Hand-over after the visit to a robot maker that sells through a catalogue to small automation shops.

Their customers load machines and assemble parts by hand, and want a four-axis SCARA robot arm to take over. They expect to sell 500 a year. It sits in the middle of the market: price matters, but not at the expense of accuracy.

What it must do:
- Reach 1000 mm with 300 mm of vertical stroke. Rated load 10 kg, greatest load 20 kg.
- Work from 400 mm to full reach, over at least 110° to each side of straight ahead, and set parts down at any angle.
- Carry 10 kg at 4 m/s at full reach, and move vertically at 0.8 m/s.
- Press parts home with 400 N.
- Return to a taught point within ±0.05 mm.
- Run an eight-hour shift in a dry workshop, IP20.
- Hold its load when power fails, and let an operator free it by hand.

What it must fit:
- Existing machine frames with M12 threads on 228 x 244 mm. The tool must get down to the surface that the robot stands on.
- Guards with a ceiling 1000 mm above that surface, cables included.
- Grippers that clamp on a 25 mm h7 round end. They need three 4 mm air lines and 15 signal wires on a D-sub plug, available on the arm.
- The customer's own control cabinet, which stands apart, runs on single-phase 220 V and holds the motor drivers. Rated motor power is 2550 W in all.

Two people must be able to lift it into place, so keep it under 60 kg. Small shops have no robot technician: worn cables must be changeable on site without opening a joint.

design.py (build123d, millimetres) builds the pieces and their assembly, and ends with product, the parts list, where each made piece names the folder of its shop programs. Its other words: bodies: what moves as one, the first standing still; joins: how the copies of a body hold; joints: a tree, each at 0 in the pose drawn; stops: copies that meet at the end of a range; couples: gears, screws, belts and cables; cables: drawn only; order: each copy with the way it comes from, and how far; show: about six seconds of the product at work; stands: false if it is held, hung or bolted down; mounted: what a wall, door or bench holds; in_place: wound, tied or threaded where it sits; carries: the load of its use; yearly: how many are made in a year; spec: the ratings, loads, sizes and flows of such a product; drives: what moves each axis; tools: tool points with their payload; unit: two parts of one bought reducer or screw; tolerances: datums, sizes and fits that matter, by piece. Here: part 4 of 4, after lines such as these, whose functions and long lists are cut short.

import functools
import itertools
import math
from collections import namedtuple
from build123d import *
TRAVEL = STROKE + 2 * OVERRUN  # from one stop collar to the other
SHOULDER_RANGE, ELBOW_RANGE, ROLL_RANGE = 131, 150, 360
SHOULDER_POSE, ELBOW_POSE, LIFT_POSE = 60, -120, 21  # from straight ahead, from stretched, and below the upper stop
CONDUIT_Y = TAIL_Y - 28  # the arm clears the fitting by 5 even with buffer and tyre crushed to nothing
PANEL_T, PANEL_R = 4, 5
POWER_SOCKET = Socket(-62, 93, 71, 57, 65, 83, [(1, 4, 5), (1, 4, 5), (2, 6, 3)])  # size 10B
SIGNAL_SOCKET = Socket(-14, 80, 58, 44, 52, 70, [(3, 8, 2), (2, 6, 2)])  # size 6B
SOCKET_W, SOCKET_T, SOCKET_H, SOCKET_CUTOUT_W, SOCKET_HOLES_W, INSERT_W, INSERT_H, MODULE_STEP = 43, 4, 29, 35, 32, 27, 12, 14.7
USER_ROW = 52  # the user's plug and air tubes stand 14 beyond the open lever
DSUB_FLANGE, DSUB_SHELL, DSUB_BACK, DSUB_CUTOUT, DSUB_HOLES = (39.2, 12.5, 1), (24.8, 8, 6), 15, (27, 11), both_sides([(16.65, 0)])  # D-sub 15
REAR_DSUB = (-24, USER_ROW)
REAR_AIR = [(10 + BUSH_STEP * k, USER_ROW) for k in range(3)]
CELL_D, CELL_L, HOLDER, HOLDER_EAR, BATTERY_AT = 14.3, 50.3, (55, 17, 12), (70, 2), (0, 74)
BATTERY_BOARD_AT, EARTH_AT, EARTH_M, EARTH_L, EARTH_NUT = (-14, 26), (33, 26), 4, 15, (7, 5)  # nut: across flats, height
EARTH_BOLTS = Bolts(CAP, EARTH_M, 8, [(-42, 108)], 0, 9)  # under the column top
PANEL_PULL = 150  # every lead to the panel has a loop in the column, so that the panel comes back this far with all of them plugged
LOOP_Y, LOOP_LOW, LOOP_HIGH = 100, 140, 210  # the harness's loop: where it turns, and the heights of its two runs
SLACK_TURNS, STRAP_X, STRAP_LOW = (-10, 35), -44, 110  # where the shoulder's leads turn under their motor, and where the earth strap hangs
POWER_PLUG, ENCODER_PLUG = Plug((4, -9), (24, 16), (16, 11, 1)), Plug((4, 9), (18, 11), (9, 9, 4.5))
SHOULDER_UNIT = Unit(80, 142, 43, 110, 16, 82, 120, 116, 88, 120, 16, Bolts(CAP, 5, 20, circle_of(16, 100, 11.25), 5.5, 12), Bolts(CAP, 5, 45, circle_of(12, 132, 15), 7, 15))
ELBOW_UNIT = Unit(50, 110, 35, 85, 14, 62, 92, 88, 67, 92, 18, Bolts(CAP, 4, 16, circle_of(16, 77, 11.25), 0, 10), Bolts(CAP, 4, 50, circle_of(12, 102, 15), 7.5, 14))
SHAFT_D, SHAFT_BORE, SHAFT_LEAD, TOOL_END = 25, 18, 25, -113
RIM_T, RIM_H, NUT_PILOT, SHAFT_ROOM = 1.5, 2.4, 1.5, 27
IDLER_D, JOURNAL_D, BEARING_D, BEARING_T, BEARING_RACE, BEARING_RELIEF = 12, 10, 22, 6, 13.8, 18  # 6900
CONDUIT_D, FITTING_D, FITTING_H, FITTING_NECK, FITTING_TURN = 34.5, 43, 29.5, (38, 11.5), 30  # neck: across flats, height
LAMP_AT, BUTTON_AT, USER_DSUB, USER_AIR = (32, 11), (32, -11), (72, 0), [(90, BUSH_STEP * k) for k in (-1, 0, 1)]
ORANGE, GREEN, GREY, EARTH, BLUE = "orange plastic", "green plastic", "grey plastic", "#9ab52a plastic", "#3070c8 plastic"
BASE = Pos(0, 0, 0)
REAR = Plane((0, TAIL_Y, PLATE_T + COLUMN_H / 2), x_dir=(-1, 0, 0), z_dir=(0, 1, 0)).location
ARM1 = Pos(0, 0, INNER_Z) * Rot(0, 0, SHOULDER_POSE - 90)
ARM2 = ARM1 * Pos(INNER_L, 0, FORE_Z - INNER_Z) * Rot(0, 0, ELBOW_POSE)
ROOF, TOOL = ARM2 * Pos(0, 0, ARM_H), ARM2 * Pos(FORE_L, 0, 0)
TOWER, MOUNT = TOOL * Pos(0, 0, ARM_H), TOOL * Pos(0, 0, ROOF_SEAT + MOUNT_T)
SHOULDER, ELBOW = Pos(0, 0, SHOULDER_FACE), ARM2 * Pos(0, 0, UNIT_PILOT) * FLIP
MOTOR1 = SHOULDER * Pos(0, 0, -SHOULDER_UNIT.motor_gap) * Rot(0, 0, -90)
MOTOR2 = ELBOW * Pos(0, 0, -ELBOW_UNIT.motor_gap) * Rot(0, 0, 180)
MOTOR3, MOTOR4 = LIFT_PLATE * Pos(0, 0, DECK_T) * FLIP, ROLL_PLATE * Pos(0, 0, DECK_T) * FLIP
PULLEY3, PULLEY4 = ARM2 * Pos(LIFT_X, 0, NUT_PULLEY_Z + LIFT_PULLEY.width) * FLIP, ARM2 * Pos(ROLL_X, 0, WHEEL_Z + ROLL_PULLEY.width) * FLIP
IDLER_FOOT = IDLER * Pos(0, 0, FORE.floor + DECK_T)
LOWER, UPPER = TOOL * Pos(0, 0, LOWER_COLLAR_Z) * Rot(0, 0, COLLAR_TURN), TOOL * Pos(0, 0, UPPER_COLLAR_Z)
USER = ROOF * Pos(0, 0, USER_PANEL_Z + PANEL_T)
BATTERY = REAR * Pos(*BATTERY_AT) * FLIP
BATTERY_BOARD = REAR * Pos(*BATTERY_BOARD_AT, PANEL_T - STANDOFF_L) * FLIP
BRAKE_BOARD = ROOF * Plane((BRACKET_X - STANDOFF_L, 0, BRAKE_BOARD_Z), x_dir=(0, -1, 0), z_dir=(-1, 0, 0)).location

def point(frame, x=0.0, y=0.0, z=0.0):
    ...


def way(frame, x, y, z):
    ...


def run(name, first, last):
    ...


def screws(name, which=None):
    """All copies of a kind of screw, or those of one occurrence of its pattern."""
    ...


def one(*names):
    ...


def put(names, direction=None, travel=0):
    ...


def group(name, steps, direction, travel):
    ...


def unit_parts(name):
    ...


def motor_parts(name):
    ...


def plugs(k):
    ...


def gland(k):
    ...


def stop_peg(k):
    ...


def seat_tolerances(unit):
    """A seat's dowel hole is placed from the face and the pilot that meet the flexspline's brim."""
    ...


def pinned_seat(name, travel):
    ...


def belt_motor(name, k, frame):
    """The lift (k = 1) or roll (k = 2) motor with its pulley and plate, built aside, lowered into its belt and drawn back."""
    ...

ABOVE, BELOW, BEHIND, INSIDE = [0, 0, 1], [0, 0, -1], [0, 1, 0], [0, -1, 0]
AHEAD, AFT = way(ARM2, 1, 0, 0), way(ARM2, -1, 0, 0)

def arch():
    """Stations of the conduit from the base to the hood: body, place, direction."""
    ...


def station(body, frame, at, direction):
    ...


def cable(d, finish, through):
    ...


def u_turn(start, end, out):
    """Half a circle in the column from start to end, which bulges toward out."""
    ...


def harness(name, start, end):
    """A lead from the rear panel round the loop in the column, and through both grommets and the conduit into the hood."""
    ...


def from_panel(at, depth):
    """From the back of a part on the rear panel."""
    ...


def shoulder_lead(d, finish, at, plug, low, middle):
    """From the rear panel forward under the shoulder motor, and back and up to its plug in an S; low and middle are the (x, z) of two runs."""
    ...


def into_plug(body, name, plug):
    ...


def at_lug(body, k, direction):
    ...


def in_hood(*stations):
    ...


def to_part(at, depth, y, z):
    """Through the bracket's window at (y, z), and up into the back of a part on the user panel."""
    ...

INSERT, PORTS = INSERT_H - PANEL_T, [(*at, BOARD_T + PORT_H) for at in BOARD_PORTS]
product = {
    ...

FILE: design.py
    "joints": [
        {"name": "shoulder", "type": "hinge", "on": "base", "moves": "inner arm", "at": point(SHOULDER, z=SHOULDER_UNIT.spline_t), "axis": ABOVE, "range": [-SHOULDER_RANGE - SHOULDER_POSE, SHOULDER_RANGE - SHOULDER_POSE]},
        {"name": "elbow", "type": "hinge", "on": "inner arm", "moves": "forearm", "at": point(ELBOW, z=ELBOW_UNIT.spline_t), "axis": ABOVE, "range": [-ELBOW_RANGE - ELBOW_POSE, ELBOW_RANGE - ELBOW_POSE]},
        {"name": "roll", "type": "hinge", "on": "forearm", "moves": "spline nut", "at": point(TOOL), "axis": ABOVE, "range": [-ROLL_RANGE, ROLL_RANGE]},
        {"name": "lift", "type": "slide", "on": "spline nut", "moves": "shaft", "at": point(TOOL), "axis": ABOVE, "range": [LIFT_POSE - TRAVEL, LIFT_POSE]},  # the controller keeps OVERRUN from each stop
        *[{"name": name, "type": "hinge", "on": carrier, "moves": name, "at": point(frame), "axis": ABOVE} for name, carrier, frame in (
            ("shoulder rotor", "base", MOTOR1), ("elbow rotor", "forearm", MOTOR2), ("ball nut", "forearm", MOUNT), ("lift rotor", "forearm", MOTOR3), ("idler", "forearm", IDLER_FOOT), ("roll rotor", "forearm", MOTOR4))],
    ],
    "stops": [{"joint": "lift", "at": LIFT_POSE, "between": one("Lower collar", "Spline nut")}, {"joint": "lift", "at": LIFT_POSE - TRAVEL, "between": one("Lift bumper", "Ball nut")}],
    "couples": [
        {"follows": "shoulder rotor", "drive": "shoulder", "ratio": -SHOULDER_UNIT.ratio, "between": one("Shoulder wave generator", "Shoulder flexspline"), "unit": True},
        {"follows": "elbow rotor", "drive": "elbow", "ratio": ELBOW_UNIT.ratio, "between": one("Elbow wave generator", "Elbow flexspline"), "unit": True},
        {"follows": "ball nut", "drive": "lift", "ratio": -360 / SHAFT_LEAD, "between": one("Ball nut", "Tool shaft"), "unit": True},  # the nut also turns one to one with the roll
        {"follows": "lift rotor", "drive": "ball nut", "between": one("Lift motor pulley", "Nut pulley"), "belt": "Lift belt-1"},
        {"follows": "idler", "drive": "roll", "between": one("Idler wheel", "Spline pulley"), "belt": "Second roll belt-1"},
        {"follows": "roll rotor", "drive": "idler", "between": one("Roll motor pulley", "Idler wheel"), "belt": "First roll belt-1"},
    ],
    # Shoulder and elbow: their reducers' ratings, at 4800 and 5000 rpm. Lift: 1.27 N m x 1.5 on the 25 mm lead, at 85 %, and 3600 rpm.
    # Roll: 1.27 N m x 15 at 90 %, and 3500 rpm; its driver limits the peak to the 530 N that the second belt bears.
    # Each speed and peak is the most for that axis alone. The controller plans a move from the payload and the pose, and keeps the reducers within their peak torques and tilting moments (580 and 258 N m):
    # with 10 kg and the elbow square, the shoulder runs at 310 deg/s at most (124 N m on the elbow); with 20 kg at full reach, the lift speeds up at 10 m/s2 at most (564 and 192 N m of tilt).
    # The controller also slows shoulder and elbow so that each can halt within its range. Their stops lie 0.9 and 2.6 deg beyond it, and are for a jog, a push or a wrong zero, not for a runaway at full speed:
    # the shoulder's buffer and tyre take 20 J (70 deg/s, stretched, with 10 kg), the elbow's tyre 3 J (80 deg/s). Teaching, at 250 mm/s, is 14 and 36 deg/s.
    "drives": [
        {"joint": "shoulder", "by": one("Shoulder motor", "Shoulder rotor"), "rated": 153, "peak": 395, "speed": 360},
        {"joint": "elbow", "by": one("Elbow motor", "Elbow rotor"), "rated": 51, "peak": 127, "speed": 600},
        {"joint": "lift", "by": one("Lift motor", "Lift rotor"), "rated": 400, "peak": 1200, "speed": 1000, "brake": True, "with": "roll"},
        {"joint": "roll", "by": one("Roll motor", "Roll rotor"), "rated": 17, "peak": 27, "speed": 1400, "brake": True},
    ],
    "tools": [{"on": "Tool shaft-1", "at": point(TOOL, z=TOOL_END), "payload_kg": 20}],  # the greatest; 10 kg is rated
    # Supply, from the control cabinet on 220 V single phase; it holds the mains fuses. Its two-channel stop circuit halts the axes with their motors (stop category 1),
    # and then cuts all motor power and the brake output; without power, its relays short the windings of shoulder and elbow, so that they don't coast.
    #   Motor power: four drivers, 220 V three phase, through the power socket: shoulder 6.5 A (20 A peak, 1.5 mm2), elbow 4.8 A (15 A, 1 mm2), lift and roll 2.8 A (9 A, 0.75 mm2).
    #     Shoulder and elbow have a 40 A module each; lift, roll and the 24 V lines share the 10 A module. The motors' power plugs bear 25 A.
    #   24 V 1 A, through the power socket to the brake board: its diodes give the lift and roll brakes (0.3 A each) the cabinet's brake output or the release button; the lamp hangs on the servo-on line.
    #     A brake pair runs from the board to each of the two motors' power plugs. The brake output is a dry contact, and a 24 V suppressor on the board lets the brakes close in about 20 ms.
    #   5 V 0.2 A and serial data for each encoder, through the signal socket. 3.6 V 0.1 mA from the battery, through the battery board to the signal socket's encoder lines.
    #   Earth: from the power socket to the stud on the rear panel, and from there to the column top and to the stud on the harness bracket; each motor has an earth core in its lead.
    #   User lines: 15 wires and three 4 mm air tubes from the rear panel to the user panel.
    # Conduit, fittings, conduit plate, user panel and leads are one harness, made and tested on the bench and changed as a whole. At the base it ends in socket modules, which clip into their
    # housings from inside, a D-sub plug, tube ends and a ring lug, which all pass the column top's window; under the hood it ends in the motors' and the board's plugs.
    # The leads are torsion cable for 360 deg/m, 1.1 m between the glands. They are gripped untwisted, each grommet's notch at its mark, and twist by 250 deg either way at most (227 deg/m).
    "cables": [
        cable(CONDUIT_D, "black rubber", [[body, list(place), list(direction)] for body, place, direction in arch()]),
        shoulder_lead(7, ORANGE, (0, POWER_SOCKET.y - 6), POWER_PLUG, (-4, 30), (-42, 74)),
        shoulder_lead(5, GREEN, (-17, SIGNAL_SOCKET.y - 7), ENCODER_PLUG, (40, 40), (30, 80)),
        harness("elbow power", from_panel((MODULE_STEP, POWER_SOCKET.y + 6), INSERT) + [station("base", BASE, (-26, LOOP_Y + 40, LOOP_LOW - 10), (0, -1, 1))], in_hood(((28, -9, 74), BELOW)) + into_plug("forearm", "Elbow", POWER_PLUG)),
        harness("elbow encoder", from_panel((-7, SIGNAL_SOCKET.y + 7), INSERT), in_hood(((28, 9, 74), BELOW)) + into_plug("forearm", "Elbow", ENCODER_PLUG)),
        harness("lift power", from_panel((-18, POWER_SOCKET.y + 8), INSERT), in_hood(((40, 9, 138), (1, 0, 0))) + into_plug("forearm", "Lift", POWER_PLUG)),
        harness("lift encoder", from_panel((17, SIGNAL_SOCKET.y + 7), INSERT), in_hood(((40, -9, 138), (1, 0, 0))) + into_plug("forearm", "Lift", ENCODER_PLUG)),
        harness("roll power", from_panel((-14, POWER_SOCKET.y), INSERT), in_hood(((46, 9, 107), (1, 0, 0))) + into_plug("forearm", "Roll", POWER_PLUG)),
        harness("roll encoder", from_panel((7, SIGNAL_SOCKET.y - 7), INSERT), in_hood(((46, -9, 107), (1, 0, 0))) + into_plug("forearm", "Roll", ENCODER_PLUG)),
        harness("24 V", from_panel((-10, POWER_SOCKET.y - 8), INSERT), [station("forearm", BRAKE_BOARD, PORTS[0], (0, 0, -1))]),
        harness("earth", at_lug("base", 2, ABOVE) + [station("base", BASE, (-2, LOOP_Y + 45, LOOP_LOW), (0, -2, -1))], at_lug("forearm", 4, BELOW)),
        cable(2.5, EARTH, at_lug("base", 1, ABOVE) + u_turn((STRAP_X, CONDUIT_Y - 15, STRAP_LOW), (STRAP_X, EARTH_BOLTS.points[0][1], STRAP_LOW), BELOW) + at_lug("base", 3, BELOW)),
        harness("user", from_panel(REAR_DSUB, DSUB_BACK - PANEL_T), to_part(USER_DSUB, DSUB_BACK, 0, 146)),
        *[harness(f"air {k + 2}", from_panel(start, 12 - PANEL_T), to_part(end, 12, 5 * k, 139)) for k, start, end in zip((-1, 0, 1), REAR_AIR[::-1], USER_AIR)],
        cable(2.5, EARTH, from_panel((25, POWER_SOCKET.y), INSERT) + [station("base", REAR, (EARTH_AT[0], y, -22), (0, 1, 0)) for y in (POWER_SOCKET.y + 18, 3)] + at_lug("base", 0, BELOW)),
        *[cable(1.2, finish, [station("base", BATTERY, (side * (HOLDER[0] / 2 - 1), 0, HOLDER[2]), ABOVE), station("base", REAR, (side, USER_ROW, -29 + side), (0, -1, 0)),
                              station("base", BATTERY_BOARD * Pos(-side, 0), PORTS[0], BELOW)]) for side, finish in ((1, "red plastic"), (-1, "black plastic"))],
        cable(2.5, "red plastic", [station("base", BATTERY_BOARD, PORTS[2], ABOVE), station("base", REAR, (-2, 4, -29), (0, -1, 0)), station("base", REAR, (0, SIGNAL_SOCKET.y + 4, -INSERT), ABOVE)]),
        cable(2.5, GREY, [station("forearm", BRAKE_BOARD, PORTS[1], ABOVE), station("forearm", USER, (*LAMP_AT, -16), ABOVE)]),
        cable(2.5, GREY, [station("forearm", BRAKE_BOARD, PORTS[2], ABOVE), station("forearm", USER, (*BUTTON_AT, -18), ABOVE)]),
        cable(3, GREY, [station("forearm", BRAKE_BOARD, PORTS[3], ABOVE)] + in_hood(((26, 0, 104), ABOVE), ((50, 0, 128), (1, 0, 0))) + into_plug("forearm", "Lift", POWER_PLUG)),
        cable(3, GREY, [station("forearm", BRAKE_BOARD, PORTS[4], ABOVE)] + in_hood(((22, 15, 88), ABOVE), ((48, 13, 114), (1, 0, 0))) + into_plug("forearm", "Roll", POWER_PLUG)),
    ],
    # Screws into metal go in with medium threadlocker, but for the earth screw and those through hood and tower: these have a nylon patch, since threadlocker cracks ABS,
    # and take 0.3 N m (M3: 0.15), which is 14 MPa under the head. The screws of the idler and motor plates stay a quarter turn loose until their belt is tensioned.
    "order": [
        *group("column", [
            put("Base plate-1"), *group("dowelled column", [put("Column-1"), put(run("Dowel", 1, 2), BELOW, 20), put(run("Dowel", 3, 4), ABOVE, 20)], ABOVE, 20),
            put(screws("Foot screw"), BELOW, 40)], ABOVE, 50),
        *group("shoulder drive", [
            put("Column top-1"),
            *group("shoulder reducer", [put(unit_parts("Shoulder")), put("Shoulder face O-ring-1", BELOW, 20), put("Shoulder brim O-ring-1", ABOVE, 10), put("Spline pin-1", BELOW, 15)], ABOVE, 30),
            put(screws("Shoulder spline screw"), BELOW, 30), put("Motor O-ring-1", BELOW, 10), put("Earth lug-4", BELOW, 10), put("Earth screw-1", BELOW, 20),
            *group("shoulder motor", [put(motor_parts("Shoulder")), put("Shaft seal-1", ABOVE, 45), put("Motor key-1", way(MOTOR1, 1, 0, 0), 15), put(plugs(1), BELOW, 20)], BELOW, 50),
            put(screws("Shoulder motor screw"), BELOW, 140), put("Generator washer-1", ABOVE, 40), put("Generator screw-1", ABOVE, 50),
            put(run("Stop buffer", 1, 2), ABOVE, 20), put(screws("Buffer screw"), ABOVE, 25)], ABOVE, 160),
        put(screws("Column top screw"), ABOVE, 40), *pinned_seat("Shoulder", 20), put("Inner arm-1", ABOVE, 90), put(screws("Shoulder arm screw"), ABOVE, 60),
        put("Grease plug-1", ABOVE, 25), put("Shoulder cover-1", ABOVE, 10), put(screws("Shoulder cover screw"), ABOVE, 15), *stop_peg(1), *pinned_seat("Elbow", 80),
        *group("forearm", [
            put("Forearm-1"),
            *group("idler", [
                put("Idler plate-1"), put(run("Idler post", 1, 2), ABOVE, 10), put(screws("Post foot screw"), BELOW, 25),
                *group("idler shaft", [put("Idler shaft-1"), put("Idler wheel-1", BELOW, 45),
                                       put(one("Idler bearing inner ring", "Idler bearing outer ring"), BELOW, 15), put(["Idler bearing inner ring-2", "Idler bearing outer ring-2"], ABOVE, 15)], ABOVE, 50)],
                AHEAD, 270),  # on the floor, from the open front end to under the hatch
            put(run("Idler washer", 1, 4), BELOW, 10), put(screws("Idler screw"), BELOW, 25), put("Tension bar-1", AHEAD, 130), put(screws("Tension bar screw"), BELOW, 30),
            put(screws("Idler tension screw"), AHEAD, 130), put(one("Spline bearing", "Spline nut"), ABOVE, 130), put(screws("Spline bearing screw"), ABOVE, 90),
            {"put": one("Spline pulley"), "path": [[0, 0, NUT_PILOT + 3], [120 * v for v in AHEAD]]}, put(screws("Spline pulley screw"), ABOVE, 60),
            # while the bridge is off, each slack roll belt is dropped over its pulleys and one post, through the hatch and the windows beside it
            {"put": one("First roll belt"), "in_place": "threaded"}, {"put": one("Second roll belt"), "in_place": "threaded"},
            {"put": one("Idler bridge"), "path": [[0, 0, BEARING_T + 1], [270 * v for v in AHEAD]]}, put(screws("Bridge screw"), ABOVE, 35),
            {"put": one("Lift belt"), "in_place": "threaded"},  # laid in over the spline pulley and the bridge, before either of its pulleys
            put("Nut mount-1", ABOVE, 15), put(screws("Mount screw"), ABOVE, 20),
            *group("ball nut", [put(one("Ball nut", "Ball nut bearing")), put("Nut pulley-1", BELOW, 20), put(screws("Nut pulley screw"), BELOW, 30)], ABOVE, 50),
            put("Tool shaft-1", BELOW, 490),  # the shaft is screwed into the ball nut, and pushes out its transport sleeve
            put(screws("Nut bearing screw"), ABOVE, 40),

            put("Lift bumper-1", ABOVE, 30), put("Upper collar-1", ABOVE, 15), put("Upper collar screw-1", way(UPPER, 0, -1, 0), 30), put("Lower collar-1", BELOW, 60), put("Lower collar screw-1", way(LOWER, 0, -1, 0), 35),
            put(run("Motor pillar", 1, 4), ABOVE, 80), *belt_motor("Roll", 2, PULLEY4), *belt_motor("Lift", 1, PULLEY3), put("Belt cover-1", ABOVE, 10), put(screws("Belt cover screw"), ABOVE, 15),
            *group("elbow reducer", [put(unit_parts("Elbow")), put("Elbow face O-ring-1", ABOVE, 20), put("Elbow brim O-ring-1", BELOW, 10), put("Spline pin-2", ABOVE, 15)], BELOW, 30),
            put(screws("Elbow spline screw"), ABOVE, 90),
            {"group": "motor flange", "steps": [put("Elbow motor flange-1"), put("Spigot O-ring-1", BELOW, 15), put("Motor O-ring-2", ABOVE, 10)]},
            {"put": ["@motor flange"], "path": [[0, 0, 20], [130 * v for v in AFT]]}, put(screws("Elbow flange screw"), ABOVE, 80),
            *group("elbow motor", [put(motor_parts("Elbow")), put("Shaft seal-2", BELOW, 45), put("Motor key-2", way(MOTOR2, 1, 0, 0), 15), put(plugs(2), ABOVE, 20)], ABOVE, 110),
            put(screws("Elbow motor screw"), ABOVE, 140), put("Generator washer-2", BELOW, 40), put("Generator screw-2", BELOW, 50), *stop_peg(2)], ABOVE, 130),
        put(screws("Elbow arm screw"), BELOW, 65), put("Grease plug-2", BELOW, 25), put("Elbow cover-1", BELOW, 10), put(screws("Elbow cover screw"), BELOW, 15),
        *group("bracket", [put("Harness bracket-1"), put(run("Standoff", 5, 8) + ["Earth stud-2"], AHEAD, 20), put("Earth lug-5", AFT, 15), put("Earth nut-2", AFT, 15),
                           put("Brake board-1", AFT, 20), put(screws("Board screw", 2), AFT, 15)], ABOVE, 140),
        put(screws("Bracket screw"), ABOVE, 200),
        # the harness's two ends; the hood is first threaded onto the conduit over the conduit plate, hangs there while the leads are plugged, and is lowered along it at the end.
        # Both ends are screwed down with the arm stretched straight ahead, on its zero marks, and with the conduit in a plain arch over it
        *group("conduit plate", [put("Conduit plate-1"), *gland(1)], ABOVE, 30), put(screws("Conduit plate screw"), ABOVE, 25),
        *group("user panel", [put("User panel-1"), *gland(2), put("Conduit locknut-1", BELOW, 20), put(["User socket-2", "Lamp-1", "Brake button-1"] + run("Air union", 4, 6), ABOVE, 30),
                              put(run("Jack post", 3, 4), ABOVE, 20), put(run("Inner jack post", 3, 4), BELOW, 20)], ABOVE, 30),
        put(screws("User panel screw"), ABOVE, 15),
        *group("rear panel", [
            put("Rear panel-1"), put(run("Standoff", 1, 4) + one("Earth stud"), BEHIND, 20), *[put(lug, INSIDE, 15) for lug in run("Earth lug", 1, 3)], put("Earth nut-1", INSIDE, 15),
            put(one("Power socket", "Signal socket", "User socket") + run("Air union", 1, 3), BEHIND, 20), put(screws("Socket screw") + run("Jack post", 1, 2), BEHIND, 50), put(run("Inner jack post", 1, 2), INSIDE, 20),
            put("Battery board-1", INSIDE, 15), put(screws("Board screw", 1), INSIDE, 15), put("Battery holder-1", INSIDE, 25), put(screws("Battery screw"), INSIDE, 25), put("Battery-1", INSIDE, 25)], BEHIND, PANEL_PULL),
        put(screws("Rear panel screw"), BEHIND, 15),
        *[step for cap, screw, frame in (("Inner arm cap", "Inner cap screw", ARM1), ("Forearm cap", "Forearm cap screw", ARM2)) for k, side in ((1, -1), (2, 1))
          for step in (put(f"{cap}-{k}", way(frame, side, 0, 0), 15), put(screws(screw, k), way(frame, side, 0, 0), 20))],
        put("Hood-1", ABOVE, 240), put(screws("Hood screw") + screws("Crest screw"), ABOVE, 15),
        *group("tower", [put("Tower-1"), put("Tower cap-1", ABOVE, 15)], ABOVE, 370), put(screws("Tower screw"), ABOVE, 15),
    ],
    "show": [
        {"move": {"lift": -190}, "seconds": 0.6}, {"move": {"lift": 0}, "seconds": 0.5},
        {"move": {"shoulder": -100, "elbow": 170, "roll": 180}, "seconds": 1.6},
        {"move": {"lift": -200, "roll": 270}, "seconds": 0.7}, {"move": {"lift": 0}, "seconds": 0.6},
        {"move": {"shoulder": -50, "elbow": 100, "roll": -90}, "seconds": 1.0}, {"move": {"shoulder": 0, "elbow": 0, "roll": 0}, "seconds": 1.0},
    ],
    "tolerances": {"Shoulder seat": seat_tolerances(SHOULDER_UNIT), "Elbow seat": seat_tolerances(ELBOW_UNIT)},
    "stands": False,
    "mounted": ["Base plate-1"],
    "carries": [{"on": ["Tool shaft-1"], "newtons": 200}],  # the greatest payload
    "spec": {"grams": 50000, "volts": 220, "watts": 2550, "ip": 20,
             "loads": [{"on": "Tool shaft-1", "newtons": 400, "way": ABOVE, "at": point(TOOL, z=TOOL_END)}]},  # pressing a part home
}
